**Automatic RF matching network for plasma chambers**

**Who needs it**
- Builders of plasma process tools. A plasma's impedance wanders, while the generator wants a steady 50 ohm. Tuning by hand costs wafers.

**What it must do**
- Match a 13.56 MHz, 1,500 W generator to loads of 1.5 to 20 ohm with 0 to -40 ohm of reactance.
- Settle within 5 s, with 2% reflected power at most.
- Stand 3,500 V peak at the output during ignition.

**Fits to**
- Chamber: four M5 threads in two rows 220 mm apart, with the chamber's sprung RF pin midway. Along the rows, from the pin: -44 and +137 mm in front, -44 and +125 mm at the rear.
- The pin presses with up to 100 N. It needs a flat face at least 19 mm across, 7 mm behind the mounting seats.
- The chamber's RF shield: four M4 screws on 48 x 90 mm round the pin.
- N cable from the generator, which may be pulled with 100 N.
- Tool supply: 24 V, 3 A. Two D-sub 9 ports and one RJ45.

**Limits**
- 400 x 300 x 150 mm over everything, 150 mm measured away from the chamber.
- 8 kg at most; one technician fits it.
- Clean, dry room air at 5 to 40 °C; no cooling water.
- Air openings 7 mm wide at most, to hold the RF in.
- Cooling parts that wear are changed from outside, with the unit on the tool.
- The generator's interlock opens before any edge of the cover has risen 5 mm. Neither a finger nor a bench may close it.

**Business**
- 400 a year.
- Factory cost 2,500 euros at most.
- We are a small sheet-metal and machine shop. We have no budget for moulds or casting dies, and two fitters assemble with hand tools.

## Design

**What the load range asks for**

I start with the 1.5 ohm load. At 1,500 W it draws √(1,500/1.5) = 31.6 A, or 44.7 A peak. The load is always below 50 ohm, so a shunt capacitor on the generator's side and a variable series reactance can match it. The shunt needs √(50/R - 1)/50 siemens, which is 287 pF at 20 ohm and 1,335 pF at 1.5 ohm. A variable capacitor of 150 to 1,500 pF covers that.

The series branch must be inductive on balance. A roller inductor would do it in one piece, but its sliding contact would carry 31.6 A. I use a fixed coil with a variable capacitor in series. The coil has 8.75 turns at 22 mm mean radius and 13 mm pitch, about 1.09 µH or 93 ohm. The capacitor then has to supply 28 to 85 ohm, that is 412 down to 139 pF, and a 50 to 500 pF unit does so. Its worst voltage is 44.7 A x 84.5 ohm = 3.8 kV peak, against a rating of 4.8 kV. Both are bought vacuum capacitors, the dearest things in the box, so the cost aim rules out a third.

**Two long drives in a flat box**

Each capacitor is 133.5 mm long with its shaft, and a size 17 stepper with encoder adds 54 mm. Standing upright that makes 187.5 mm before any coupling, over the 150 mm limit. Lying down, the tune drive takes 263 mm, so two end to end would need 526 mm. I lay them side by side, 66 mm apart, in a box of 342 x 204 x 125 mm.

The tune capacitor lies in line with the output, so its strap is short. The load capacitor lies by the rear panel and the input jack. Its 6.5 mm gap to that panel is enough, because the input node sees only √(2 x 1,500 x 50) = 387 V peak when matched, and about twice that at full reflection.

Each capacitor takes 11.5 turns at 0.2 N m. The motors give 0.3 N m running. A full sweep in 5 s is 138 rpm, which is modest for a stepper. Multi-turn absolute encoders remember the position, so nothing is driven against the capacitors' stops.

**Keeping kilovolts off the motors**

An 8 mm aluminium partition separates the RF room from motors and electronics. It is thick enough to take M4 threads in its edges and carries the load capacitor, whose flange it earths. The tune capacitor is live at both ends. Bolting it to the partition too would short the series branch to earth, so it sits on an 8 mm polyetherimide mount, hung from a bent bracket. A PEEK shaft carries its rotation through a 31 mm hole in the partition, with 36 mm between the live shaft's tip and the metal coupling. Oldham couplings take up 1.9 mm of offset; I estimate 1.3 mm at worst from the bent brackets, still to be measured.

At the output, a brass contact stands in a turned polyetherimide insulator. The smallest distance to earth there is 8.6 mm, from the 27 mm contact to the 44.2 mm bore of the sensor housing. At 3,500 V that averages 0.41 kV/mm, across air and plastic. The contact has a 21 mm dished face, gold over silver.

Both sensor boards sit in milled housings. Their cables' screens are earthed in glands at the housings and again where they cross the partition.

**Heat and air**

I estimate up to 180 W of RF loss, mostly in the coil, so the coil is 6 mm copper tube, silver-plated. Two 80 mm fans stand in front of it and blow across coil and capacitors to the rear. At an estimated 125 m³/h the air warms by 180/(1.2 x 1,005 x 0.035) = 4.3 K. Fans inside would leave the front flat, but the box would have to grow to hold them, and changing one would mean opening the RF room. They go outside, each with its own plug and held by four screws through its inner flange.

Air passes through 6 mm square holes, 88 behind each fan and 240 in the rear panel. One turret punch tool makes them all.

**The shell and its processes**

A die-cast shell needs a die that we cannot pay for. Steel sheet of the same thickness fails on mass: the shell holds about 1.7 kg of aluminium, and steel would add some 3.2 kg and take the unit to 9.7 kg. So panels and cover are 2 mm 5052 and the base plate is 3 mm, since M4 countersunk heads need the depth. Clinch nuts give threads in thin sheet. The surfaces are conversion-coated, because anodised seams would not conduct.

At 400 a year I keep to laser, turret and brake for sheet, and to turning, milling or sawing from stock for most of the rest; the coil is wound from tube. Sheet bends have an inside radius of one thickness. Milled pockets have round corners. Straps are laser-cut copper, tumbled to take off sharp edges that would start corona. Capacitors, motors, couplings, fans, connectors, glands and ceramic standoffs are bought with standard seats.

Two stainless strips carry the captive M5 screws outside the box, so it is fitted without being opened.

**The interlock**

A 20 mm striker on the cover reaches a switch through a 7.5 mm bore. The switch changes over 0.4 to 1.2 mm after the cover starts to lift. A thermostat and a controller relay share the loop; the controller holds the relay in only while fans, output current and voltages are as they should be.

**Order of assembly**

Clinch parts and dowels go in first. The sensors are screwed into their housings on the bench. The base plate then receives on its inner face the output group, tune bracket, feedthrough, partition with load capacitor, and tune capacitor. Output strap, coil and input strap follow, then the rear panel with jack and input sensor. The input strap's slotted joint is tightened last, so that it puts no strain on the rod. The cable glands in the partition are closed before the motors cover them. Then come shafts, couplings and motors, the front panel, rails and harnesses, and the cover.

**Check against the brief**

- Load range: met by calculation for the load capacitor, 287 to 1,335 pF of its 150 to 1,500 pF. Not yet shown for the tune capacitor, 139 to 412 pF of its 50 to 500 pF: it falls short if the near walls take over 5 ohm off the coil's 93 ohm. Before release the coil must be measured in the box and its pitch set to suit.
- Reflected power and 5 s settling: to be tested.
- 3,500 V at ignition: to be tested; the gap is 8.6 mm.
- Chamber threads, pin and shield: met. The captive screws' rows are 220 mm apart, at -44 and +137 mm in front and -44 and +125 mm at the rear; the shield's holes lie on 48 x 90 mm. The contact's flat is 21 mm across and 7 mm behind the seats.
- Pin force: met. Over 220 mm between the captive screws, with the unit's own 64 N added at the pin, and taking only the 47 mm of metal left beside the 53 mm hole in a 100 mm strip, 164 x 220/4 over 70.5 mm³ is 128 MPa. The sheet yields at about 190 MPa.
- Cable pull: 25 N on each of four M3 screws; the perforated rear panel is to be tested.
- Supply and ports: met, 60 W or 2.5 A of the 3 A, with the three ports fitted.
- Size: met, 349 x 268 x 128 mm of 400 x 300 x 150 mm, over screw heads, guards, jack and rails.
- Mass: met, 6.5 kg of 8 kg. Fitting by one technician is still to be tried, as he must hold the unit up while starting its screws.
- Air cooling at 40 °C: to be tested. I expect the coil to reach about 115 °C.
- Openings: met, 6 mm wide where 7 mm is allowed.
- Changing fans from outside: met. With the finger guard off, a straight 3 mm hexagon key reaches the inner screws through the 4.5 mm holes of the fan's outer flange.
- Interlock: met for a cover that stays flat, missed when one corner is prised up. If the cover tilts about its front edge, the striker rises 61/204 as far as the rear edge, so 1.2 mm there means 4.0 mm at the edge. If the sheet twists and only the rear left corner rises, the striker gets 61/204 x 132/342 of that, or 0.6 mm at 5 mm, and the switch may need 1.2 mm, so the RF could stay on. Before release a further switch in the same loop, shrouded and screened from the RF, must go near each corner, and prising up each corner, and the middle of each edge with the corners still screwed down, is to be tested. The model doesn't have these corner switches yet. The bore keeps fingers and bench out.
- Factory cost: not costed. Two variable elements, sheet and bar stock, and standard bought units serve it. Quotes and shop hours must be summed against 2,500 euros, and the hours for 400 a year against two fitters.

Some weak spots remain. The webs between the front air holes are 1.6 mm, thinner than the sheet, so the punched panel may need flattening. That stays open until a trial panel is punched; if the webs tear, the holes must go further apart. The motor bracket hides the partition's cable glands, so changing a sensor cable means taking the drives out.

design.py (build123d, millimetres) builds the pieces and their assembly, and ends with product, the parts list, where each made piece names the folder of its shop programs. Its other words: bodies: what moves as one, the first standing still; joins: how the copies of a body hold; joints: a tree, each at 0 in the pose drawn; after: joints that move first; cables: drawn only; order: each copy with the way it comes from, and how far; show: about six seconds of the product at work; comes_out: pulls right out; along: threaded on before the wire is fixed; part_of: the larger machine; yearly: how many are made in a year; spec: the ratings, loads, sizes and flows of such a product; harnesses: wires and cables with their ends, holds and runs, cut to length. Part 1 of 2:

FILE: design.py
"""Automatic RF matching network, 13.56 MHz, 1500 W, lying with its chamber face upward.

N jack - input sensor - load capacitor (shunt) - coil - tune capacitor (series) - output sensor - output contact.
"""
from itertools import pairwise
from math import hypot, sqrt

from build123d import *


# Threads
PITCH = {3: 0.5, 4: 0.7, 6: 1, 8: 1.25}
CLEAR = {3: 3.4, 4: 4.5, 6: 6.6}
SINK = {3: 6.72, 4: 8.96}  # ISO 10642 heads
CLINCH = {3: (4.2, 6.3, 1.5), 4: (5.4, 7.9, 2)}  # shank, body, height
STUD_D, EARTH_D = 4, 6  # flush studs clinch into plain, square-edged holes
DOWEL_D, DOWEL_L, DOWEL_SEAT = 3, 8, 2.98  # the seat is reamed under size, for a press fit
NUT = {4: (7, 3.2), 6: (10, 5.2), 12: (18, 6)}  # across flats, height
POST_D, POST_PITCH = 2.845, 0.635  # 4-40 UNC, for D-sub jack posts
KEY = {3: 2.5, 4: 3}
WASHER_T, WAVE_T = 0.8, 0.5  # wave washers are drawn pressed flat
PLAY, CUT_PLAY = 0.2, 0.5  # the larger one at the partition's cut edges

# Enclosure; every bend has an inside radius of one thickness
L, W, H = 342, 204, 125
T, BASE_T = 2, 3
ROOF = H - BASE_T
FLANGE, INSET, CORNER, CORNER_R = 13, 7.5, 5, 3
SIDE_Z, FLOOR_X = (22, 95), (25, 120, 222, 317)
LIP_H, LIP_Y, LIP_Z = 17, (21, 102, 183), 115
TAB_W, TAB_Y = 14, (58, 146)
COVER_HOLE = 4.1  # leaves a land under the countersink
EDGE_X = 265
VENT_D, VENT_R, VENT_PITCH = 6, 1, 8
VENT_Z, VENT_ROWS, VENT_FIELDS = 18, 12, ((18, 4), (102, 12), (294, 4))  # first x and columns of each outlet
RAIL_T, RAIL_X, RAIL_IN, RAIL_OUT = 3, -3, 12, 16
FRONT_RAIL, REAR_RAIL, RAIL_END = 195, 183, 12
CAPTIVE_D, CAPTIVE_FLARE, CAPTIVE_END, CAPTIVE_OUT = 6.8, 8, 7, 8
WALL_X, WALL_T = 201, 8
WALL_RF, WALL_DRIVE = WALL_X - WALL_T / 2, WALL_X + WALL_T / 2
WALL_Y, WALL_Z = (12, 71, 133, 183), (13, 63.5, 114)
WALL_FLOOR_Y, WALL_TOE, WALL_HOLE = (52, 152), 8, 31  # the hole passes the tune drive, and air for the drive room
DUCT_X, DUCT_Y, DUCT_SCREWS = 209, 156, 16
DUCT_L, DUCT_W, DUCT_H, DUCT_BORES, DUCT_Z = 28, 35, 22, 21, 107  # room for a spanner round each gland
CABLE_D, GLAND_D, GLAND_CORE, GLAND_THREAD, GLAND_H, GLAND_TAP = 4, 8, 6.8, 5, 14, 10

# Front panel, as x, z
FAN, FAN_T, FAN_FLANGE, FAN_HOLES, FAN_OPEN = 80, 38, 4, 71.5, 76
FANS = ((51.5, 63), (136.5, 63))
GRILLE_PITCH, GRILLE_ROWS = 7.6, 10
GUARD_WIRE, GUARD_EYE = 1.6, 2
GUARD_TOP = FAN_T + GUARD_EYE
POWER, POWER_CUT, POWER_HOLES = (235, 103), 19, 21.4  # circular plastic socket, shell size 11
POWER_PINS, POWER_TAIL = 5, 1.8
USER, SERIAL, DSUB_HOLES, DSUB_CUT = (294, 100), (294, 78), 25, (20.5, 11.4)  # D-sub 9, IEC 60807-3, rear-mount cut-out
DSUB_SLOT, WINDOW_R, ADAPTER_TOP, POST_SHANK, LOCK_SHANK = 3.1, 1.5, 12.5, 7, 11
SERVICE, SERVICE_BODY, SERVICE_CUT = (322, 98), (15.5, 16.5), (17, 18)  # RJ45
SERVICE_PADS = (SERVICE[0], SERVICE[1] + 2.7)  # its pins and pegs lie off the middle of its body
LAMPS, LAMP_D = [(333, 38 + 5.5 * i) for i in range(3)], 3
GROMMET, GROMMET_D = (217, 16), 8
SPARE_HOLE, SPARE_D = (190, 86.5), 3.4
SPACERS, SPACER_L = [(216, z) for z in (28, 69, 110)], 10
BOARD, BOARD_SIZE, BOARD_T = (273.5, 69.5), (126, 93), 1.6
STANDOFFS = [(329, 28), (329, 82), (280, 52), (308, 111)]  # blind and flush, under the panel's label

# Output
OUTPUT = (48, W / 2)
SHIELD_HOLES = (48, 90)
BRASS_X, BRASS_Y = 35.5, (-18, 79)
INSULATOR_D, CONTACT_D, CONTACT_DROP, DISH_D, DISH_DEEP, WELL_D = 53, 27, 2.5, 21, 1.5, 37
COLLAR_D, COLLAR_T, NECK_D, WELL_DEEP, INSULATOR_H = 62, 3, 44, 14, 29
RECESS_D, RECESS_DEEP = COLLAR_D + 0.6, COLLAR_T - 0.04  # the base plate nips the collar
COLLAR_PINS, COLLAR_PIN_OUT, CONTACT_PINS = 56, 2.5, 20  # dowels take the torque of the contact's nut and screw
STEM_D, STEM_PITCH, STEM_THREAD, STEM_END, STEM_TAP = 12, 1, 11, 37, 11

# Sensors
HOUSING_T, LEDGE_DEEP, POCKET_DEEP, POCKET_W, POCKET_R, CABLE_DEEP = 14, 5, 10, 23, 3.5, 7.5
OUTPUT_HOUSING, INPUT_HOUSING = (79, -50, 84), (54, -17, 61)  # width, and both ends from the conductor
SENSOR_W, SENSOR_L, TONGUE_W, TONGUE_L, SENSOR_HOLES, SENSOR_WIRES = 38, 36, 9, 7, 30, 36
SENSOR_MID = TONGUE_L + SENSOR_L / 2
JACK_X, JACK_HOLES, JACK_FLANGE = 72, 18.2, 2  # N jack, 25.4 square flange
HOUSING_SCREWS = ((-15, 57), (15, 57))
LINE_D, ROD_D, ROD_L, ROD_NECK, ROD_FLATS, ROD_TAP, PIN_D, PIN_L = 16, 7, 21, 10, 10, 10, 3, 4  # a 50 ohm air line
BUSH_D, BUSH_T, BUSH_IN = 33, 2, 3.5
EARTH = (245, 25)  # x, z of the M6 earth stud

# Capacitors and drives
AXIS_Z, TUNE_Y, LOAD_Y, TUNE_X, MOTOR_X = 53, W / 2, 168, 151, 268
CAP_D, CAP_L, CAP_FLANGE, CAP_FLANGE_T, CAP_HOLES = 55, 92, 42, 5, 32
NOSE_D, NOSE_L, CAP_SHAFT, CAP_TIP, TURNS = 20, 28, 6, 41.5, 11.5
MOTOR, MOTOR_L, ENCODER_L, MOTOR_HOLES, PILOT_D, MOTOR_SHAFT, MOTOR_TIP = 42, 40, 14, 31, 22, 5, 20  # NEMA 17
LEADS, LEAD_OUT = (34, 47), 24  # winding and encoder leads: behind the motor's face, and off its axis
COUPLING_D, ENGAGE, GRUB_AT, GRUB_L, FLAT = 25, 10, 5, 8, 0.5
TENON_W, TENON_H = 7, 3.5
COUPLING_X = WALL_RF + CAP_TIP - ENGAGE
HUB_GAP = MOTOR_X - MOTOR_TIP - COUPLING_X - ENGAGE
SHAFT_L, SHAFT_HEAD, SHAFT_D, SPIGOT_D, FLAT_L = WALL_RF - TUNE_X + ENGAGE, 14, 16, 10, ENGAGE + 2
REAMED, DRILLED, REAM_STOCK = ENGAGE + 1.2, ENGAGE + 2, 0.2
HAT_Y, HAT_L, HAT_WEB, HAT_FOOT, HAT_SCREWS = 134, 112, 29, 43.5, (92, 77)
FOOT_X, FOOT_Y = 184, (75, 98.5, 122)
MOUNT_T, MOUNT_W, MOUNT_TOP, MOUNT_Z, MOUNT_HOLES, SLEEVE_D = 8, 52, 105, 97, 36, 7

# Interlock loop: cover switch, thermostat and the controller's relay in series
SWITCH_T, SWITCH_HOLES, SWITCH_TAGS = 10.3, ((-11.1, 5.15), (11.1, -5.15)), ((-10, 11), (-19, 2))  # size V3; common and make tags
BUTTON_AT, PRESSED = 9.1, 13.9  # from the switch's middle along to the button, and from the first hole down to it under the shut cover; it switches at 14.7 +-0.4
STRIKER_D, STRIKER_L, STRIKER_TAP, STRIKER_LEAD = 6, 20, 7.5, 0.8
SWITCH = (52, T + STRIKER_L + PRESSED - SWITCH_HOLES[0][1])
STRIKER = (WALL_DRIVE + SWITCH_T / 2, SWITCH[0] + BUTTON_AT)
SHROUD, SHROUD_L, SHROUD_Z, SHROUD_BORE, SHROUD_HOLES = 12, 28, 13, 7.5, 18
THERMOSTAT, THERMOSTAT_H, THERMOSTAT_TAGS = (56, 66), 20, 9  # y, z, behind the coil's hot end

# Coil (1.1 uH) and straps
TUBE_D, TUBE_WALL, COIL_R, COIL_PITCH, COIL_TURNS = 6, 1, 22, 13, 8.75
COIL_Y, COIL_Z, LEAD, LUG = 37, 64, 33, 16
DRAIN_D, DRAIN_AT = 2, 13  # lets the plating bath out of the tube
STRAP_T, STRAP_W = 1, 20
COIL_X = TUNE_X - TUBE_WALL
HOT_END = (COIL_Y + COIL_R, COIL_Z - LEAD)  # y, z
COLD_END = (COIL_X - COIL_PITCH * COIL_TURNS, COIL_Y + LEAD)  # x, y
STRAP_Z = COIL_Z - COIL_R - TUBE_WALL - STRAP_T
MOUNT_X = TUNE_X + STRAP_T
BRACKET_X = MOUNT_X + MOUNT_T
SHORT_POST = WALL_RF - MOUNT_X
LONG_POST = ROOF - HOUSING_T - (COIL_Z - COIL_R + TUBE_WALL)
ROD_Y = W - T - ROD_L

UP, DOWN, LEFT, RIGHT, FRONT, BACK = (0, 0, 1), (0, 0, -1), (-1, 0, 0), (1, 0, 0), (0, -1, 0), (0, 1, 0)
ON, UNDER = (Align.CENTER, Align.CENTER, Align.MIN), (Align.CENTER, Align.CENTER, Align.MAX)


def seats(way, points):
    """Places whose z axis points out of the work."""
    return [Plane(p, x_dir=BACK if way[0] else RIGHT, z_dir=way).location for p in points]


def lifted(places, height):
    return [place * Pos(0, 0, height) for place in places]


def behind(places, depth):
    """Places on the far side of the work, facing away from it."""
    return [place * Rot(180, 0, 0) for place in lifted(places, -depth)]


def pair(spacing, z=0):
    return [Pos(i * spacing / 2, 0, z) for i in (-1, 1)]


def corners(a, b=None, at=(0, 0)):
    return [(at[0] + i * a / 2, at[1] + j * (b or a) / 2) for j in (1, -1) for i in (-1, 1)]


def on_front(points, y=0):
    return seats(FRONT, [(x, y, z) for x, z in points])


def on_axis(x, y, way=RIGHT):
    """A place on a drive's axis; the shafts' flats face the cover."""
    return Plane((x, y, AXIS_Z), x_dir=DOWN, z_dir=way).location


def rail_screws(length):
    return [RAIL_X + x for x in (RAIL_END, length / 2, length - RAIL_END)]


def cable_mouth(width, bore, way):
    """Where the cable leaves the side of a sensor housing."""
    return seats(way, [(way[0] * width / 2, bore / 2 + 0.5 + SENSOR_WIRES, -CABLE_DEEP)])[0]


# Places of the sub-assemblies
AT_OUTPUT = Pos(*OUTPUT, ROOF)
AT_INPUT = Plane((JACK_X, W - T, AXIS_Z), x_dir=LEFT, z_dir=BACK).location
AT_SENSORS = [at * Pos(0, bore / 2 + 0.5, BOARD_T - LEDGE_DEEP) for at, bore in ((AT_OUTPUT, NECK_D), (AT_INPUT, LINE_D))]
AT_TUNE, AT_LOAD = on_axis(TUNE_X, TUNE_Y), on_axis(WALL_RF, LOAD_Y)
AT_MOTORS = [on_axis(MOTOR_X, y, LEFT) for y in (TUNE_Y, LOAD_Y)]
AT_COUPLINGS = [on_axis(COUPLING_X, y) for y in (TUNE_Y, LOAD_Y)]
AT_RAILS = {FRONT_RAIL: Pos(RAIL_X + FRONT_RAIL / 2, 0, H), REAR_RAIL: Pos(RAIL_X + REAR_RAIL / 2, W, H) * Rot(0, 0, 180)}
AT_BOARD = seats(BACK, [(BOARD[0], T + SPACER_L, BOARD[1])])[0]
AT_SWITCH = seats(RIGHT, [(WALL_DRIVE, *SWITCH)])[0]
AT_SHROUD = seats(RIGHT, [(WALL_DRIVE, STRIKER[1], SHROUD_Z)])[0]
AT_THERMOSTAT = seats(RIGHT, [(WALL_DRIVE, *THERMOSTAT)])[0]
AT_DUCT = Pos(DUCT_X, DUCT_Y, ROOF)

# Screw seats
RAIL_SEATS = seats(UP, [(x, INSET, H) for x in rail_screws(FRONT_RAIL)] + [(x, W - INSET, H) for x in rail_screws(REAR_RAIL)])
EDGE_SEATS = seats(UP, [(EDGE_X, y, H) for y in (INSET, W - INSET)])
TAB_SEATS = seats(UP, [(L - INSET, y, H) for y in TAB_Y])
DUCT_SEATS = seats(UP, [(DUCT_X + i * DUCT_SCREWS / 2, DUCT_Y, H) for i in (-1, 1)])
WALL_SEATS = seats(UP, [(WALL_X, y, H) for y in WALL_Y])
WALL_FLOOR_SEATS = seats(DOWN, [(WALL_X, y, 0) for y in WALL_FLOOR_Y])
PANEL_SEATS = on_front([(WALL_X, z) for z in WALL_Z]) + seats(BACK, [(WALL_X, W, z) for z in WALL_Z])
FLOOR_SEATS = seats(DOWN, [(x, y, 0) for y in (INSET, W - INSET) for x in FLOOR_X])
SIDE_SEATS = [s for y in (INSET, W - INSET) for way, x in ((LEFT, 0), (RIGHT, L)) for s in seats(way, [(x, y, z) for z in SIDE_Z])]
LIP_SEATS = seats(LEFT, [(0, y, LIP_Z) for y in LIP_Y])
FLANGE_SEATS = lifted(RAIL_SEATS + EDGE_SEATS, -BASE_T) + lifted(FLOOR_SEATS, -T) + lifted(SIDE_SEATS, -T - PLAY)
FRONT_FLANGE_SEATS = [s for s in FLANGE_SEATS if s.position.Y < W / 2]
REAR_FLANGE_SEATS = [s for s in FLANGE_SEATS if s.position.Y > W / 2]
BRASS_HOLES = [(x, y) for y in BRASS_Y for x in (-BRASS_X, BRASS_X)]
BRASS_SEATS = [AT_OUTPUT * Pos(*p, BASE_T) for p in BRASS_HOLES]
SHIELD_SEATS = [AT_OUTPUT * Pos(*p, BASE_T) for p in corners(*SHIELD_HOLES)]
STUD_SEATS = seats(UP, [(FOOT_X, y, H) for y in FOOT_Y])
FOOT_SEATS = seats(DOWN, [(FOOT_X, y, ROOF - BASE_T) for y in FOOT_Y])
MOUNT_SEATS = seats(LEFT, [(MOUNT_X, TUNE_Y + i * MOUNT_HOLES / 2, MOUNT_Z) for i in (-1, 1)])
TUNE_SEATS = [AT_TUNE * Pos(*p, STRAP_T + MOUNT_T) for p in corners(CAP_HOLES)]
LOAD_SEATS = [AT_LOAD * Pos(*p, WALL_T) for p in corners(CAP_HOLES)]
HAT_SEATS = seats(RIGHT, [(WALL_DRIVE + T, *p) for p in corners(*HAT_SCREWS, at=(HAT_Y, AXIS_Z))])
MOTOR_SEATS = [at * Pos(*p, T) for at in AT_MOTORS for p in corners(MOTOR_HOLES)]
SWITCH_SEATS = [AT_SWITCH * Pos(*p, SWITCH_T) for p in SWITCH_HOLES]
SHROUD_SEATS = [AT_SHROUD * p for p in pair(SHROUD_HOLES, SHROUD)]
STRIKER_SEAT = seats(DOWN, [(*STRIKER, 0)])[0]
OUTPUT_MOUTH, INPUT_MOUTH = cable_mouth(OUTPUT_HOUSING[0], NECK_D, RIGHT), cable_mouth(INPUT_HOUSING[0], LINE_D, LEFT)
DUCT_MOUTHS = seats(RIGHT, [(DUCT_L / 2, i * DUCT_BORES / 2, DUCT_Z - ROOF) for i in (-1, 1)])
GLAND_SEATS = [AT_OUTPUT * OUTPUT_MOUTH, AT_INPUT * INPUT_MOUTH] + [AT_DUCT * mouth for mouth in DUCT_MOUTHS]
BUSH_HOLES = seats(DOWN, [(*p, -BUSH_T) for p in corners(JACK_HOLES)[1:3]])
SENSOR_SEATS = [at * Pos(i * SENSOR_HOLES / 2, SENSOR_MID) for at in AT_SENSORS for i in (-1, 1)]
JACK_SEATS = [AT_INPUT * Pos(*p, T) for p in corners(JACK_HOLES)]
HOUSING_SEATS = [AT_INPUT * Pos(*p, T) for p in HOUSING_SCREWS]
FAN_SEATS = on_front([p for at in FANS for p in corners(FAN_HOLES, at=at)])
POWER_SEATS = on_front(corners(POWER_HOLES, at=POWER))
DSUB_SEATS = on_front([(x + i * DSUB_HOLES / 2, z) for x, z in (USER, SERIAL) for i in (-1, 1)])
POST_SEAT = seats(LEFT, [(WALL_RF, *HOT_END)])[0]
POST_HOLE = (COLD_END[0] - OUTPUT[0], COLD_END[1] - OUTPUT[1])
LUG_SEATS = seats(LEFT, [(COIL_X - TUBE_WALL, *HOT_END)]) + seats(DOWN, [(*COLD_END, STRAP_Z)])
ROD_SEATS = seats(FRONT, [(JACK_X, ROD_Y - STRAP_T, AXIS_Z)])
EARTH_SEATS = seats(BACK, [(EARTH[0], y, EARTH[1]) for y in (W, W + WAVE_T + NUT[6][1])])
TERMINAL_SEATS = (seats(DOWN, [(*OUTPUT, H - STEM_END - STRAP_T)])
                  + seats(LEFT, [(x - CAP_L - STRAP_T, y, AXIS_Z) for x, y in ((TUNE_X, TUNE_Y), (WALL_RF, LOAD_Y))]))
GRUB_SEATS = [at * Pos(d / 2 - FLAT + GRUB_L, 0, tip - ENGAGE + GRUB_AT) * Rot(0, 90, 0)
              for places, d, tip in (((AT_TUNE, AT_LOAD), CAP_SHAFT, CAP_TIP), (AT_MOTORS, MOTOR_SHAFT, MOTOR_TIP), (AT_COUPLINGS[:1], SPIGOT_D, ENGAGE))
              for at in places]
FAN_TIES = [(x + 33, 13) for x, _ in FANS]  # x, z
ROOF_TIES = ((268, 105), (300, 105), (318, 105))  # x, y

# Square air holes behind one fan, row by row; the fan's struts lie on the middle webs
GRILLE_LINES = [(i - (GRILLE_ROWS - 1) / 2) * GRILLE_PITCH for i in range(GRILLE_ROWS)]
FAN_ROWS = [[(x, z) for x in GRILLE_LINES if hypot(x, z) < FAN / 2] for z in GRILLE_LINES]


# ---- Features of the part that is being built

def holes(places, d, depth):
    with Locations(*places):
        Cylinder(d / 2, depth, align=UNDER, mode=Mode.SUBTRACT)


def countersunk(places, d, head, depth):
    holes(places, d, depth)
    with Locations(*places):
        Cone(0, head / 2, head / 2, align=UNDER, mode=Mode.SUBTRACT)


def blind(places, d, depth):
    """Holes that end in the drill's point."""
    holes(places, d, depth)
    with Locations(*lifted(places, -depth)):
        Cone(0, d / 2, 0.3 * d, align=UNDER, mode=Mode.SUBTRACT)


def tapped(places, thread, depth):
    blind(places, thread - PITCH[thread], depth + 2 * PITCH[thread])
    holes(places, thread, depth)


def gland_holes(places, depth):
    holes(places, GLAND_CORE, depth)
    holes(places, GLAND_D, GLAND_TAP)


def folded(plane, middle_line, t, width):
    """A strip of sheet with square bends."""
    points = [Vector(p) for p in middle_line]
    sides = [(b - a).normalized().cross(Vector(UP)) for a, b in pairwise(points)]
    shifts = [sides[0], *(a + b for a, b in pairwise(sides)), sides[-1]]
    with BuildSketch(plane) as section:
        right, left = ([p + shift * skin for p, shift in zip(points, shifts)] for skin in (t / 2, -t / 2))
        Polygon(*right, *left[::-1], align=None)
        for k, (a, b) in enumerate(pairwise(sides), 1):
            for corner, outside in ((right[k], a.cross(b).Z), (left[k], b.cross(a).Z)):
                fillet(section.vertices().sort_by_distance(corner)[0], 2 * t if outside > 0 else t)
    extrude(section.sketch, amount=width, dir=plane.z_dir)


def turned(profile):
    with BuildSketch(Plane.XZ) as section:
        Polygon(*profile, align=None)
    revolve(section.sketch, Axis.Z)


def hexagon(across_flats, height):
    with BuildSketch() as section:
        RegularPolygon(across_flats / 2, 6, major_radius=False)
    extrude(section.sketch, amount=height)


# ---- Enclosure; its larger pieces share the box's lower left front corner as their origin

def make_base_plate():
    lip_y, bend_x = FLANGE + 0.5, T + 2.5 * BASE_T
    with BuildPart() as p:
        with Locations((bend_x, 0, ROOF)):
            Box(L - T - PLAY - bend_x, W, BASE_T, align=Align.MIN)
        x, z = T + BASE_T / 2, H - BASE_T / 2
        folded(Plane.XZ.offset(lip_y - W), [(x, H - LIP_H), (x, z), (bend_x, z)], BASE_T, W - 2 * lip_y)
        countersunk(EDGE_SEATS + TAB_SEATS + DUCT_SEATS, CLEAR[3], SINK[3], BASE_T)
        countersunk(WALL_SEATS + BRASS_SEATS, CLEAR[4], SINK[4], BASE_T)
        holes([Pos(*OUTPUT, H)], INSULATOR_D, BASE_T)
        holes(RAIL_SEATS, CLEAR[3], BASE_T)
        holes(SHIELD_SEATS, CLEAR[4], BASE_T)  # the chamber's RF shield is screwed through these into the sensor housing
        holes(STUD_SEATS, STUD_D, BASE_T)
        holes(lifted(LIP_SEATS, -T), CLINCH[3][0], BASE_T)
    return p.part


def pan(y, inward):
    """A wall with four flanges; ears carry the upper one out to the corners."""
    web, edge, mid, side = y + inward * T / 2, y + inward * FLANGE, 1.5 * T, 1.5 * T + PLAY
    folded(Plane.YZ.offset(T + CORNER), [(edge, mid), (web, mid), (web, ROOF - T / 2), (edge, ROOF - T / 2)], T, L - 2 * (T + CORNER))
    folded(Plane.XY.offset(T + CORNER), [(side, edge), (side, web), (L - side, web), (L - side, edge)], T, ROOF - T - 2 * CORNER)
    with Locations((L / 2, y + inward * (FLANGE / 2 + T), ROOF)):
        Box(L - 2 * T - 1, FLANGE - 2 * T, T, align=UNDER)


def make_front_panel():
    with BuildPart() as p:
        pan(0, 1)
        with Locations((WALL_X, FLANGE, ROOF)):
            Box(WALL_T + T, 2 * (FLANGE - WALL_TOE + CUT_PLAY), T, align=UNDER, mode=Mode.SUBTRACT)
        with BuildSketch(Plane.XZ):
            with Locations(*FANS), Locations(*sum(FAN_ROWS, [])):
                RectangleRounded(VENT_D, VENT_D, VENT_R)
            with Locations(USER, SERIAL):
                RectangleRounded(*DSUB_CUT, WINDOW_R)
                SlotCenterToCenter(DSUB_HOLES, DSUB_SLOT)
            with Locations(SERVICE):
                RectangleRounded(*SERVICE_CUT, WINDOW_R)
            for at, d in ((POWER, POWER_CUT), (GROMMET, GROMMET_D), (SPARE_HOLE, SPARE_D)):
                with Locations(at):
                    Circle(d / 2)
        extrude(amount=-T, mode=Mode.SUBTRACT)
        holes(FRONT_FLANGE_SEATS, CLINCH[3][0], T)
        holes(FAN_SEATS + on_front(STANDOFFS), CLINCH[4][0], T)
        holes(PANEL_SEATS[:3] + POWER_SEATS + on_front(SPACERS + LAMPS), CLEAR[3], T)
    return p.part


def make_rear_panel():
    with BuildPart() as p:
        pan(W, -1)
        with BuildSketch(Plane.XZ.offset(-W)):
            for x, columns in VENT_FIELDS:
                with Locations((x, VENT_Z)), GridLocations(VENT_PITCH, VENT_PITCH, columns, VENT_ROWS, align=Align.MIN):
                    RectangleRounded(VENT_D, VENT_D, VENT_R)
            with Locations((JACK_X, AXIS_Z)):
                Circle(LINE_D / 2)
        extrude(amount=T, mode=Mode.SUBTRACT)
        holes(REAR_FLANGE_SEATS, CLINCH[3][0], T)
        holes(PANEL_SEATS[3:] + JACK_SEATS + HOUSING_SEATS, CLEAR[3], T)
        holes(EARTH_SEATS[:1], EARTH_D, T)
    return p.part


def make_cover():
    mid = T / 2
    with BuildPart() as p:
        folded(Plane.XZ.offset(-W), [(mid, H), (mid, mid), (L - mid, mid), (L - mid, H)], T, W)
        root = ROOF - CORNER
        for y in TAB_Y:
            with Locations((L - mid, y, root)):
                Box(T, TAB_W + 2 * T, H - root, align=ON, mode=Mode.SUBTRACT)
            folded(Plane.XZ.offset(-y - TAB_W / 2), [(L - mid, root), (L - mid, ROOF - mid), (L - FLANGE, ROOF - mid)], T, TAB_W)
        holes(lifted(TAB_SEATS, -BASE_T), CLINCH[3][0], T)
        holes(SIDE_SEATS + LIP_SEATS, CLEAR[3], T)
        countersunk(FLOOR_SEATS + WALL_FLOOR_SEATS + [STRIKER_SEAT], COVER_HOLE, SINK[3], T)
    return p.part


def captive_holes(length):
    return [Pos(i * (length / 2 - CAPTIVE_END), -CAPTIVE_OUT, RAIL_T) for i in (-1, 1)]


def rail_holes(length):
    return [Pos(x - RAIL_X - length / 2, INSET, RAIL_T) for x in rail_screws(length)]


def rail(length):
    with BuildPart() as p:
        with BuildSketch() as s:
            with Locations((0, (RAIL_IN - RAIL_OUT) / 2)):
                Rectangle(length, RAIL_IN + RAIL_OUT)
            chamfer(s.vertices().group_by(Axis.Y)[-1], 7)
            fillet(s.vertices().group_by(Axis.Y)[0], 1.5)
        extrude(amount=RAIL_T)
        countersunk(captive_holes(length), CAPTIVE_D, CAPTIVE_FLARE, RAIL_T)
        countersunk(rail_holes(length), CLEAR[3], SINK[3], RAIL_T)
    return p.part


def make_front_rail():
    return rail(FRONT_RAIL)


def make_rear_rail():
    return rail(REAR_RAIL)


# Threads in the partition's edges (places, thread, depth) and through its face (places, thread)
WALL_EDGE_TAPS = [(lifted(WALL_SEATS, -BASE_T), 4, 10.5), (lifted(WALL_FLOOR_SEATS + PANEL_SEATS, -T), 3, 5)]
WALL_FACE_TAPS = [(lifted(HAT_SEATS, -T) + [POST_SEAT, AT_THERMOSTAT], 4),
                  (lifted(SWITCH_SEATS, -SWITCH_T) + lifted(SHROUD_SEATS, -SHROUD), 3)]


def partition_plate(stock=0):
    """Stock is left for milling on the four edges that carry the RF return."""
    with BuildPart() as p:
        with BuildSketch(Plane.YZ.offset(WALL_RF)):
            with Locations((W / 2, (ROOF + T) / 2)):
                RectangleRounded(W - 2 * T + 2 * stock, ROOF - 3 * T - 2 * CUT_PLAY, 1.5 * T + stock)
                Rectangle(W - 2 * (FLANGE + T), ROOF - T + 2 * stock)
            with Locations((WALL_TOE, ROOF + stock)):
                Rectangle(FLANGE, FLANGE, align=(Align.MIN, Align.MAX))
            with Locations((DUCT_Y, ROOF)):
                Rectangle(DUCT_W + 2 * CUT_PLAY, 2 * (DUCT_H + CUT_PLAY), mode=Mode.SUBTRACT)
            with Locations((TUNE_Y, AXIS_Z)):
                Circle(WALL_HOLE / 2, mode=Mode.SUBTRACT)
            with Locations((LOAD_Y, AXIS_Z)):
                Circle(NOSE_D / 2 + CUT_PLAY, mode=Mode.SUBTRACT)
        extrude(amount=WALL_T)
    return p.part


def make_partition():
    plate = partition_plate()
    with BuildPart() as p:
        add(plate)
        holes(LOAD_SEATS, CLEAR[4], WALL_T)
        for taps in WALL_EDGE_TAPS:
            tapped(*taps)
        for taps in WALL_FACE_TAPS:
            holes(*taps, WALL_T)
    return p.part


DUCT_TAPS = (pair(DUCT_SCREWS), 3, 8)


def make_feedthrough():  # its two glands earth the sensor cables' screens all round where they leave the RF room
    with BuildPart() as p:
        Box(DUCT_L, DUCT_W, DUCT_H, align=UNDER)
        gland_holes(DUCT_MOUTHS, DUCT_L)
        countersunk(behind(DUCT_MOUTHS, DUCT_L), GLAND_CORE, GLAND_D + 1, DUCT_L / 2)
        tapped(*DUCT_TAPS)
    return p.part


SHROUD_MOUTH = seats(FRONT, [(0, -SHROUD / 2, SWITCH_T / 2)])


def make_switch_shroud():  # only the cover's striker reaches the button through its bore
    with BuildPart() as p:
        Box(SHROUD_L, SHROUD, SHROUD, align=ON)
        holes(SHROUD_MOUTH, SHROUD_BORE, SHROUD)
        holes(pair(SHROUD_HOLES, SHROUD), CLEAR[3], SHROUD)
    return p.part


def make_striker():
    with BuildPart() as p:
        Cylinder(STRIKER_D / 2, STRIKER_L, align=ON)
        chamfer(p.edges().sort_by(Axis.Z)[-1], STRIKER_LEAD)
        tapped([Rot(180, 0, 0)], 3, STRIKER_TAP)
    return p.part


# ---- Drives

def make_motor_bracket():
    foot, top = WALL_DRIVE + T / 2, MOTOR_X - T / 2
    line = [(foot, -HAT_FOOT), (foot, -HAT_WEB), (top, -HAT_WEB), (top, HAT_WEB), (foot, HAT_WEB), (foot, HAT_FOOT)]
    with BuildPart() as p:
        folded(Plane.XZ.offset(-HAT_Y - HAT_L / 2), [(x, AXIS_Z + z) for x, z in line], T, HAT_L)
        holes(lifted(AT_MOTORS, T), PILOT_D + 2 * PLAY, T)
        holes(MOTOR_SEATS, CLEAR[3], T)
        holes(HAT_SEATS, CLEAR[4], T)
        holes([(s.position.X, s.position.Y, AXIS_Z - HAT_WEB + T / 2) for s in GRUB_SEATS[1:]], CLEAR[6], T)  # for the set screws' key
    return p.part


def make_tune_bracket():
    x, z = BRACKET_X + BASE_T / 2, ROOF - BASE_T / 2
    with BuildPart() as p:
        folded(Plane.XZ.offset(-FOOT_Y[-1] - INSET), [(x, MOUNT_Z - INSET), (x, z), (FOOT_X + INSET, z)],
               BASE_T, FOOT_Y[-1] - FOOT_Y[0] + 2 * INSET)
        holes(FOOT_SEATS, CLEAR[4], BASE_T)
        holes(lifted(MOUNT_SEATS, -MOUNT_T), CLINCH[4][0], BASE_T)
    return p.part


MOUNT_BOLTS = corners(CAP_HOLES) + [(i * MOUNT_HOLES / 2, MOUNT_Z - AXIS_Z) for i in (-1, 1)]


def make_tune_mount():  # brass sleeves in its holes carry the screws' preload, so the RF joint is clamped metal to metal
    with BuildPart() as p:
        with BuildSketch():
            with Locations((0, -MOUNT_W / 2)):
                RectangleRounded(MOUNT_W, MOUNT_W / 2 + MOUNT_TOP - AXIS_Z, CORNER_R, align=(Align.CENTER, Align.MIN))
            Circle(NOSE_D / 2 + PLAY, mode=Mode.SUBTRACT)
            with Locations(*MOUNT_BOLTS):
                Circle(SLEEVE_D / 2, mode=Mode.SUBTRACT)
        extrude(amount=-MOUNT_T)
    return p.part


SHAFT_OUTSIDE = [(SPIGOT_D / 2 - 0.5, SHAFT_L), (SPIGOT_D / 2 - 0.025, SHAFT_L - 0.5), (SPIGOT_D / 2 - 0.025, SHAFT_L - FLAT_L),
                 (SHAFT_D / 2, SHAFT_L - FLAT_L - 3), (SHAFT_D / 2, SHAFT_HEAD + 3), (COUPLING_D / 2, SHAFT_HEAD)]
SHAFT_GRUB = seats(RIGHT, [(COUPLING_D / 2, 0, GRUB_AT)])


def make_insulating_shaft():  # carries the tune capacitor's live shaft on through the partition to its Oldham coupling
    with BuildPart() as p:
        turned([(0, 0), (0, SHAFT_L), *SHAFT_OUTSIDE, (COUPLING_D / 2, 0)])
        chamfer(p.edges().sort_by(Axis.Z)[0], 0.5)
        blind([Rot(180, 0, 0)], CAP_SHAFT - REAM_STOCK, DRILLED)
        countersunk([Rot(180, 0, 0)], CAP_SHAFT, CAP_SHAFT + 1, REAMED)
        holes(SHAFT_GRUB, 4, COUPLING_D / 2)
        with Locations((SPIGOT_D - FLAT, 0, SHAFT_L)):
            Box(SPIGOT_D, SPIGOT_D, FLAT_L, align=UNDER, mode=Mode.SUBTRACT)
    return p.part


# ---- RF path; turned profiles are radius, z

INSULATOR_OUTSIDE = [((INSULATOR_D - 2 * PLAY) / 2, 0), ((INSULATOR_D - 2 * PLAY) / 2, -BASE_T), (COLLAR_D / 2, -BASE_T),
                     (COLLAR_D / 2, -BASE_T - COLLAR_T), (NECK_D / 2, -BASE_T - COLLAR_T),
                     (NECK_D / 2, 1 - INSULATOR_H), (NECK_D / 2 - 1, -INSULATOR_H)]
INSULATOR_INSIDE = [(24.5, 0), (22.5, -3), (WELL_D / 2, -3), (WELL_D / 2, -WELL_DEEP), ((STEM_D + PLAY) / 2, -WELL_DEEP)]
CONTACT_OUTSIDE = [(STEM_D / 2 - 0.7, -STEM_END), (STEM_D / 2, 0.7 - STEM_END), (STEM_D / 2, -WELL_DEEP),
                   (CONTACT_D / 2, -WELL_DEEP), (CONTACT_D / 2, -CONTACT_DROP - 1), (CONTACT_D / 2 - 1, -CONTACT_DROP)]
BUSH_OUTSIDE = [((LINE_D - PLAY) / 2, BUSH_IN), ((LINE_D - PLAY) / 2, 0), (BUSH_D / 2, 0), (BUSH_D / 2, -BUSH_T)]
ROD_OUTSIDE = [(ROD_D / 2 - 0.3, 0), (ROD_D / 2, -0.3), (ROD_D / 2, -ROD_NECK), (0.6 * ROD_FLATS, -ROD_NECK)]
COLLAR_DOWELS, CONTACT_DOWELS, DOWEL_HOLE = pair(COLLAR_PINS, -RECESS_DEEP), pair(CONTACT_PINS, -WELL_DEEP), DOWEL_L / 2 + 1


def make_output_insulator():
    with BuildPart() as p:
        turned(INSULATOR_OUTSIDE + [((STEM_D + PLAY) / 2, -INSULATOR_H)] + INSULATOR_INSIDE[::-1])
        holes(pair(COLLAR_PINS, -BASE_T), DOWEL_D + PLAY, COLLAR_T)
        blind(CONTACT_DOWELS, DOWEL_D + PLAY, DOWEL_HOLE)
    return p.part


def make_output_contact():
    with BuildPart() as p:
        turned([(0, -STEM_END), *CONTACT_OUTSIDE, (0, -CONTACT_DROP)])
        holes([Pos(0, 0, -CONTACT_DROP)], DISH_D, DISH_DEEP)
        tapped(seats(DOWN, [(0, 0, -STEM_END)]), 6, STEM_TAP)
        blind(behind(CONTACT_DOWELS, 0), DOWEL_SEAT, DOWEL_HOLE)
    return p.part


def make_input_rod():  # its hexagon slides in the bush, which keeps torque and side loads off the jack's pin
    with BuildPart() as p:
        turned([(0, -ROD_L), (0, 0), *ROD_OUTSIDE, (ROD_OUTSIDE[-1][0], -ROD_L)])
        with BuildSketch():
            RegularPolygon(ROD_FLATS / 2, 6, major_radius=False)
        extrude(amount=-ROD_L, mode=Mode.INTERSECT)
        blind([Pos()], PIN_D + 0.1, PIN_L + 0.5)
        tapped(seats(DOWN, [(0, 0, -ROD_L)]), 6, ROD_TAP)
    return p.part


def make_input_bush():
    with BuildPart() as p:
        turned([(0, BUSH_IN), *BUSH_OUTSIDE, (0, -BUSH_T)])
        hex_recess(ROD_FLATS + PLAY, BUSH_IN, BUSH_IN + BUSH_T)
        holes(BUSH_HOLES, CLEAR[3], BUSH_T)
    return p.part


def sensor_pockets(bore):
    """Each pocket's middle y, width, length and depth."""
    tip = bore / 2 + 0.5
    return {"seat of the board": (tip + SENSOR_MID, SENSOR_W + 2, SENSOR_L + 2, LEDGE_DEEP),
            "room for its parts": (tip + SENSOR_MID, POCKET_W, SENSOR_L + 2, POCKET_DEEP),
            "channel for its tongue": (tip + TONGUE_L / 2, TONGUE_W + 2, 3 * TONGUE_L, POCKET_DEEP),
            "room for its wires": (tip + SENSOR_WIRES + 1, SENSOR_W + 2, 14, HOUSING_T - T)}


def sensor_screws(bore):
    return [(i * SENSOR_HOLES / 2, bore / 2 + 0.5 + SENSOR_MID) for i in (-1, 1)]


def sensor_housing(width, start, end, bore):
    with BuildSketch() as outline, Locations((0, (start + end) / 2)):
        RectangleRounded(width, end - start, CORNER_R)
    extrude(outline.sketch, amount=-HOUSING_T)
    for y, w, length, depth in sensor_pockets(bore).values():
        with BuildSketch() as pocket, Locations((0, y)):
            RectangleRounded(w, length, POCKET_R)
        extrude(pocket.sketch, amount=-depth, mode=Mode.SUBTRACT)
    holes(sensor_screws(bore), 3, HOUSING_T)


def make_output_housing():
    with BuildPart() as p:
        sensor_housing(*OUTPUT_HOUSING, NECK_D)
        holes([(0, 0)], NECK_D + PLAY, HOUSING_T)
        holes([(0, 0)], RECESS_D, RECESS_DEEP)
        holes(COLLAR_DOWELS, DOWEL_SEAT, HOUSING_T)
        gland_holes([OUTPUT_MOUTH], OUTPUT_HOUSING[0] / 2)
        holes([*BRASS_HOLES, *corners(*SHIELD_HOLES), POST_HOLE], 4, HOUSING_T)
    return p.part


def make_input_housing():
    with BuildPart() as p:
        sensor_housing(*INPUT_HOUSING, LINE_D)
        holes([(0, 0)], LINE_D, HOUSING_T)
        gland_holes([INPUT_MOUTH], INPUT_HOUSING[0] / 2)
        holes([*corners(JACK_HOLES), *HOUSING_SCREWS], 3, HOUSING_T)
    return p.part


def make_coil():
    flat_w = 8.9
    with BuildPart() as lead:
        Cylinder(TUBE_D / 2, LEAD - LUG / 2 - 1.2 * TUBE_D, align=ON)
        with BuildSketch(Plane.XY.offset(LEAD - LUG / 2 - 1.2 * TUBE_D)):
            Circle(TUBE_D / 2)
        with BuildSketch(Plane.XY.offset(LEAD - LUG / 2)) as flat:
            SlotOverall(flat_w, 2 * TUBE_WALL)
        loft()
        extrude(flat.sketch, amount=LUG)
        Cylinder(TUBE_D / 2 - TUBE_WALL, LEAD - LUG / 2 - 1.2 * TUBE_D, align=ON, mode=Mode.SUBTRACT)
        holes(seats(BACK, [(0, TUBE_WALL, LEAD)]), CLEAR[4], 2 * TUBE_WALL)
        holes(seats(BACK, [(0, TUBE_D / 2, DRAIN_AT)]), DRAIN_D, TUBE_D)
    length = COIL_PITCH * COIL_TURNS
    with BuildPart() as p:
        with BuildLine():
            Helix(COIL_PITCH, length, COIL_R, lefthand=True)
        with BuildSketch(Plane((COIL_R, 0, 0), x_dir=UP, z_dir=BACK)):
            Circle(TUBE_D / 2)
            Circle(TUBE_D / 2 - TUBE_WALL, mode=Mode.SUBTRACT)
        sweep(is_frenet=True)
        with Locations(Plane((COIL_R, 0, 0), x_dir=RIGHT, z_dir=BACK), Plane((0, COIL_R, length), x_dir=UP, z_dir=RIGHT)):
            add(lead.part)
    return p.part


def make_input_strap():  # joins input rod, load capacitor and coil
    z, top, cap_x = STRAP_Z + STRAP_T / 2, AXIS_Z + STRAP_W / 2, WALL_RF - CAP_L - STRAP_T / 2
    x, y, half = COLD_END[0], COLD_END[1] - 7, STRAP_W / 2
    with BuildPart() as p:
        with BuildSketch(Plane.XY.offset(STRAP_Z)) as s:
            Polygon((x - half, y), (x + half, y), (x + half, LOAD_Y - half), (JACK_X, LOAD_Y - half),
                    (JACK_X, LOAD_Y + half), (x - half, LOAD_Y + half), align=None)
            fillet(s.vertices().sort_by(Axis.X)[:4], 5)
        extrude(amount=STRAP_T)
        folded(Plane.XZ.offset(-LOAD_Y - half), [(JACK_X, z), (cap_x, z), (cap_x, top)], STRAP_T, STRAP_W)
        folded(Plane.YZ.offset(JACK_X - half), [(LOAD_Y, z), (ROD_Y - STRAP_T / 2, z), (ROD_Y - STRAP_T / 2, top)], STRAP_T, STRAP_W)
        across = p.edges().filter_by(lambda e: abs(e.length - STRAP_T) < 0.01)
        fillet(across.group_by(Axis.Z)[-1], 5)
        holes(LUG_SEATS[1:], CLEAR[4], STRAP_T)
        holes(ROD_SEATS, CLEAR[6], STRAP_T)
        with BuildSketch(Plane(TERMINAL_SEATS[2])):  # this slot is tightened last, so the strap comes to the rod without strain
            SlotCenterToCenter(1.5, CLEAR[6])
        extrude(amount=-STRAP_T, mode=Mode.SUBTRACT)
    return p.part


def make_tune_strap():  # joins coil and tune capacitor
    y, z, half = HOT_END[0] - TUNE_Y, HOT_END[1] - AXIS_Z, CAP_FLANGE / 2 + 1
    with BuildPart() as p:
        with BuildSketch() as s:
            Polygon((y - 7, z - 9), (half, z - 9), (half, half), (-half, half), (-half, z + 7), (y - 7, z + 7), align=None)
            fillet(s.vertices(), 5)
            Circle(NOSE_D / 2 + PLAY, mode=Mode.SUBTRACT)
            with Locations((y, z), *corners(CAP_HOLES)):
                Circle(CLEAR[4] / 2, mode=Mode.SUBTRACT)
        extrude(amount=STRAP_T)
    return p.part


def make_output_strap():
    x, z, width = TUNE_X - CAP_L - STRAP_T / 2, H - STEM_END - STRAP_T / 2, STRAP_W
    with BuildPart() as p:
        folded(Plane.XZ.offset(-TUNE_Y - width / 2), [(OUTPUT[0] - width / 2, z), (x, z), (x, AXIS_Z - width / 2)], STRAP_T, width)
        across = p.edges().filter_by(lambda e: abs(e.length - STRAP_T) < 0.01)
        fillet(across.group_by(Axis.Z)[0] + across.group_by(Axis.X)[0], 5)
        holes(TERMINAL_SEATS[:2], CLEAR[6], STRAP_T)
    return p.part


# ---- Boards

def make_sensor_board():  # current coil and voltage plate lie on the tongue, beside the conductor
    with BuildPart() as p:
        with BuildSketch() as s:
            with Locations((0, SENSOR_MID)):
                RectangleRounded(SENSOR_W, SENSOR_L, CORNER_R)
            Rectangle(TONGUE_W, SENSOR_MID, align=(Align.CENTER, Align.MIN))
            fillet(s.vertices().filter_by_position(Axis.X, -TONGUE_W, TONGUE_W), 1)
            with Locations((0, SENSOR_MID)), GridLocations(SENSOR_HOLES, 0, 2, 1):
                Circle(1.6, mode=Mode.SUBTRACT)
        extrude(amount=BOARD_T)
    return p.part


def make_control_board():
    with BuildPart() as p:
        with BuildSketch():
            RectangleRounded(*BOARD_SIZE, 2)
            pegs = corners(11.4, 8.9, SERVICE_PADS)[2:]
            for points, d in ((SPACERS + STANDOFFS + pegs, 3.2), (corners(POWER_PINS, at=POWER), POWER_TAIL)):
                with Locations(*[(x - BOARD[0], BOARD[1] - z) for x, z in points]):
                    Circle(d / 2, mode=Mode.SUBTRACT)
        extrude(amount=BOARD_T)
    return p.part


# ---- Bought units; metal and insulator are drawn as one, without solder tails

def make_capacitor():  # the flange's face is z = 0, the fixed terminal at the far end
    r = CAP_D / 2
    with BuildPart() as p:
        turned([(0, -CAP_L), (r - 4, -CAP_L), (r - 2, 2 - CAP_L), (r - 2, -80), (r, -80), (r, -34), (r - 2, -34), (r - 2, -22),
                (18, -10), (18, 0), (NOSE_D / 2, 0), (NOSE_D / 2, NOSE_L), (0, NOSE_L)])
        Box(CAP_FLANGE, CAP_FLANGE, CAP_FLANGE_T, align=UNDER)
        holes(corners(CAP_HOLES), 4, CAP_FLANGE_T)
        holes([Pos(0, 0, NOSE_L)], CAP_SHAFT + 0.05, NOSE_L)
        holes(seats(DOWN, [(0, 0, -CAP_L)]), 6, 10)
    return p.part


def shaft(d, start, tip):
    with BuildPart() as p:
        with Locations((0, 0, tip)):
            Cylinder(d / 2 - 0.015, tip - start, align=UNDER)
        with Locations((d - FLAT, 0, tip)):
            Box(d, d, FLAT_L, align=UNDER, mode=Mode.SUBTRACT)
    return p.part


def coupling_hub(bore, tenon_angle):
    with BuildPart() as p:
        Cylinder(COUPLING_D / 2, ENGAGE, align=ON)
        with BuildSketch():
            Circle(COUPLING_D / 2)
            Rectangle(2 * COUPLING_D, TENON_W, rotation=tenon_angle, mode=Mode.INTERSECT)
        extrude(amount=ENGAGE + TENON_H)
        Hole(bore / 2)
        holes(SHAFT_GRUB, 4, COUPLING_D / 2)
    return p.part


def make_coupling_disc():  # the hubs' tenons slide in its crossed grooves
    with BuildPart() as p:
        Cylinder(COUPLING_D / 2, HUB_GAP - 2 * PLAY)
        with Locations(Pos(0, 0, PLAY - HUB_GAP / 2), Pos(0, 0, HUB_GAP / 2 - PLAY) * Rot(0, 0, 90)):
            Box(2 * COUPLING_D, TENON_W, 2 * TENON_H, mode=Mode.SUBTRACT)
    return p.part


def make_motor():
    with BuildPart() as p:
        Box(MOTOR, MOTOR, MOTOR_L, align=UNDER)
        chamfer(p.edges().filter_by(Axis.Z), 4)
        Cylinder(18, MOTOR_L + ENCODER_L, align=UNDER)
        Cylinder(PILOT_D / 2, 2, align=ON)
        with Locations(*[(4 - LEAD_OUT, 0, -z) for z in LEADS]):
            Box(8, 10, 6)
        holes(corners(MOTOR_HOLES), 3, 5)
        holes([Pos(0, 0, 2)], MOTOR_SHAFT + 0.05, MOTOR_L + 2)
    return p.part


def make_fan():
    with BuildPart() as p:
        with BuildSketch(Plane.XY, Plane.XY.offset(FAN_T - FAN_FLANGE)):
            RectangleRounded(FAN, FAN, 4)
            with Locations(*corners(FAN_HOLES)):
                Circle(CLEAR[4] / 2, mode=Mode.SUBTRACT)
        extrude(amount=FAN_FLANGE)
        with BuildSketch():
            Circle(FAN / 2 + 1)
            with GridLocations(56, 0, 2, 1):
                Rectangle(2, FAN)
            Rectangle(FAN, FAN, mode=Mode.INTERSECT)
        extrude(amount=FAN_T)
        Cylinder(FAN_OPEN / 2 + 0.5, FAN_T, align=ON, mode=Mode.SUBTRACT)
        with BuildSketch():
            Circle(18)
            Rectangle(FAN - 1, 3)
            Rectangle(3, FAN - 1)
        extrude(amount=FAN_FLANGE)
        Cylinder(5, 24, align=ON)
    return p.part


def make_fan_rotor():
    with BuildPart() as p:
        with Locations((0, 0, 21)):
            with PolarLocations(26, 7):
                Box(24, 26, 1.2, rotation=(50, 0, 0))
            Cylinder(FAN_OPEN / 2 - 0.5, 30, mode=Mode.INTERSECT)
            Cylinder(18, 30)
        Cylinder(5.05, 24, align=ON, mode=Mode.SUBTRACT)
    return p.part


def make_finger_guard():
    r, eye, rise = GUARD_WIRE / 2, FAN_HOLES / sqrt(2), 3.5
    with BuildPart() as leg:
        with BuildLine() as path:
            FilletPolyline((5, 0, rise), (40, 0, rise), (43.5, 0, GUARD_EYE / 2), (eye - 3, 0, GUARD_EYE / 2), radius=2)
        with BuildSketch(Plane((5, 0, rise), x_dir=DOWN, z_dir=RIGHT)):
            Circle(r)
        sweep(path=path.line)
        with BuildSketch(), Locations((eye, 0)):
            Circle(CLEAR[4] / 2 + GUARD_WIRE)
            Circle(CLEAR[4] / 2, mode=Mode.SUBTRACT)
        extrude(amount=GUARD_EYE)
    with BuildPart() as p:
        with PolarLocations(0, 4, 45):
            add(leg.part)
        with Locations((0, 0, rise + 1.2)):
            for n in range(1, 6):
                Torus(7.5 * n, r)
    return p.part


def make_input_jack():  # N jack, IEC 61169-16: thread 5/8-24
    with BuildPart() as p:
        Box(25.4, 25.4, JACK_FLANGE, align=ON)
        fillet(p.edges().filter_by(Axis.Z), 3)
        turned([(0, -T - PIN_L), (PIN_D / 2, -T - PIN_L), (PIN_D / 2, -1.5), (7.8, -1.5), (7.8, 1), (7, 1), (7, 7), (7.94, 7), (7.94, 17.5),
                (6.8, 17.5), (6.8, 19), (4.35, 19), (4.05, 9.8), (1.5, 9.8), (1.5, 15), (0.85, 15), (0.85, 9.5), (0, 9.5)])
        holes([Pos(*c, JACK_FLANGE) for c in corners(JACK_HOLES)], 3.2, JACK_FLANGE)
    return p.part


def make_power_socket():  # z = 0 is the panel's outer face, here and in the next four
    with BuildPart() as p:
        with Locations((0, 0, -T)):
            Box(28.5, 28.5, 5, align=UNDER)
        fillet(p.edges().filter_by(Axis.Z), 3)
        with Locations((0, 0, -T - SPACER_L)):
            Cylinder((POWER_CUT - 1) / 2, T + SPACER_L + 8, align=ON)
        holes([Pos(0, 0, 8)], 14.5, 6)
        holes([Pos(*c, 2) for c in corners(POWER_PINS)], 2.4, 6)
        holes([Pos(*c, -T) for c in corners(POWER_HOLES)], 3, 5)
    return p.part


def d_shell(z, height, grow=0, mode=Mode.ADD):
    with BuildSketch(Plane.XY.offset(z)) as s:
        Trapezoid(16.8 + 2 * grow, 7.9 + 2 * grow, 80)
        fillet(s.vertices(), 2.5 + grow)
    extrude(s.sketch, amount=height, mode=mode)


def make_dsub_socket():
    with BuildPart() as p:
        with Locations((0, 0, -T)):
            Box(30.8, 12.5, SPACER_L, align=UNDER)
        d_shell(-T, 6.2)
        holes([Pos(2.77 * i / 2, 1.42 if i % 2 else -1.42, 4.2) for i in range(-4, 5)], 1.1, 4)
        holes([Pos(i * DSUB_HOLES / 2, 0, -T) for i in (-1, 1)], POST_D, 6)
    return p.part


def make_dsub_adapter():
    with BuildPart() as p:
        with BuildSketch(Plane.XY.offset(4.5), Plane.XY.offset(ADAPTER_TOP - 1)):
            RectangleRounded(30.8, 12.5, 1.5)
        extrude(amount=1)
        with Locations((0, 0, 5.5)):
            Box(19, 11, 6, align=ON)
        d_shell(0.3, 18, 0.7)
        d_shell(0.3, 4.2, 0.15, Mode.SUBTRACT)
        d_shell(13, 6, 0.15, Mode.SUBTRACT)
        with Locations(*[(2.77 * i / 2, 1.42 if i % 2 else -1.42, 13) for i in range(-4, 5)]):
            Cylinder(0.5, 4.5, align=ON)
        with Locations(*pair(DSUB_HOLES, 5.5)):
            Cylinder(2.5, 6, align=ON)
        holes(pair(DSUB_HOLES, ADAPTER_TOP), DSUB_SLOT, ADAPTER_TOP)
    return p.part


def make_service_jack():
    with BuildPart() as p:
        with BuildSketch(Plane.XY.offset(-T - SPACER_L)):
            RectangleRounded(*SERVICE_BODY, 1)
        extrude(amount=T + SPACER_L + 5)
        with BuildSketch(Plane.XY.offset(5)):
            Rectangle(11.9, 7)
            with Locations((0, -4)):
                Rectangle(4.2, 4)
        extrude(amount=-13, mode=Mode.SUBTRACT)
    return p.part


def make_lamp():
    with BuildPart() as p:
        with Locations((0, 0, -T - SPACER_L)):
            Cylinder(2.2, SPACER_L - 1, align=ON)
            Cylinder(LAMP_D / 2, T + SPACER_L + 0.5, align=ON)
        fillet(p.edges().sort_by(Axis.Z)[-1], 1.2)
    return p.part

def make_interlock_switch():  # its button is drawn as the striker presses it
    with BuildPart() as p:
        Box(27.8, 15.9, SWITCH_T, align=ON)
        with Locations((0, 0, SWITCH_T / 2)):
            with Locations((BUTTON_AT, SWITCH_HOLES[0][1] - PRESSED)):
                Box(2.8, 3, 4.2, align=(Align.CENTER, Align.MIN, Align.CENTER))
            with Locations((-2.25, 9)):
                Box(0.5, 4, 4.8)
            with Locations(*SWITCH_TAGS, (-19, -3)), Locations((3, -0.25)):
                Box(10, 0.5, 4.8)
        holes([Pos(*c, SWITCH_T) for c in SWITCH_HOLES], 3.1, SWITCH_T)
    return p.part


def make_thermostat():
    with BuildPart() as p:
        hexagon(17, 3)
        Cylinder(2, 6, align=UNDER)
        Cylinder(8, 13, align=ON)
        with Locations(*pair(THERMOSTAT_TAGS)):
            Box(0.5, 4.8, THERMOSTAT_H, align=ON)
    return p.part


def make_gland():  # its cap nut presses the cable's bared braid onto a cone in the body
    with BuildPart() as p:
        hexagon(11, GLAND_H - 2)
        with Locations((0, 0, 3)):
            Cylinder(7, 2, align=ON, mode=Mode.SUBTRACT)
        with Locations((0, 0, -GLAND_THREAD)):
            Cylinder(GLAND_D / 2, GLAND_THREAD + GLAND_H, align=ON)
        Hole(CABLE_D / 2)
    return p.part


def make_grommet():
    with BuildPart() as p:
        turned([(2.75, 2), (5.5, 2), (5.5, 0), (GROMMET_D / 2, 0), (GROMMET_D / 2, -T), (5.5, -T), (5.5, -T - 2), (2.75, -T - 2)])
        rims = p.edges().filter_by(GeomType.CIRCLE).group_by(Axis.Z)
        fillet(rims[0] + rims[-1], 1)
    return p.part


def make_tie_mount():
    with BuildPart() as p:
        Box(12.5, 12.5, 1.2, align=ON)
        Box(7, 4, 4, align=ON)
        with Locations((0, 0, 1.2)):
            Box(4, 4, 1.6, align=ON, mode=Mode.SUBTRACT)
    return p.part


def make_captive_screw():  # drawn sprung back into its ferrule; z = 0 is the rail's outer face
    shank, flare, knob, stroke, top = CAPTIVE_D / 2, CAPTIVE_FLARE / 2, 6.5, 7, -RAIL_T - 18
    with BuildPart() as p:
        turned([(0, -0.5), (2, -0.5), (2.5, -1), (2.5, -RAIL_T), (2.9, -RAIL_T), (2.9, shank - flare), (flare - 0.5, 0), (flare, 0),
                (shank, shank - flare), (shank, -RAIL_T), (5, -RAIL_T), (5, -RAIL_T - stroke), (knob, -RAIL_T - stroke),
                (knob, top + 1), (knob - 1, top), (0, top)])
        with Locations((0, 0, top)):
            Box(2 * knob, 1.2, 3, mode=Mode.SUBTRACT)
    return p.part


def standoff(length):
    with BuildPart() as p:
        Cylinder(6, length, align=ON)
        Cylinder(2, 7, align=UNDER)
        holes([Pos(0, 0, length)], 4, 9)
    return p.part


# ---- Standard parts

def hex_recess(across_flats, top, depth):
    with BuildSketch(Plane.XY.offset(top)) as s:
        RegularPolygon(across_flats / 2, 6, major_radius=False)
    extrude(s.sketch, amount=-depth, mode=Mode.SUBTRACT)


def cap_screw(d, length):
    with BuildPart() as p:
        Cylinder((1.5 * d + 1) / 2, d, align=ON)
        chamfer(p.edges().sort_by(Axis.Z)[-1], d / 10)
        Cylinder(d / 2, length, align=UNDER)
        hex_recess(KEY[d], d, 0.55 * d)
    return p.part
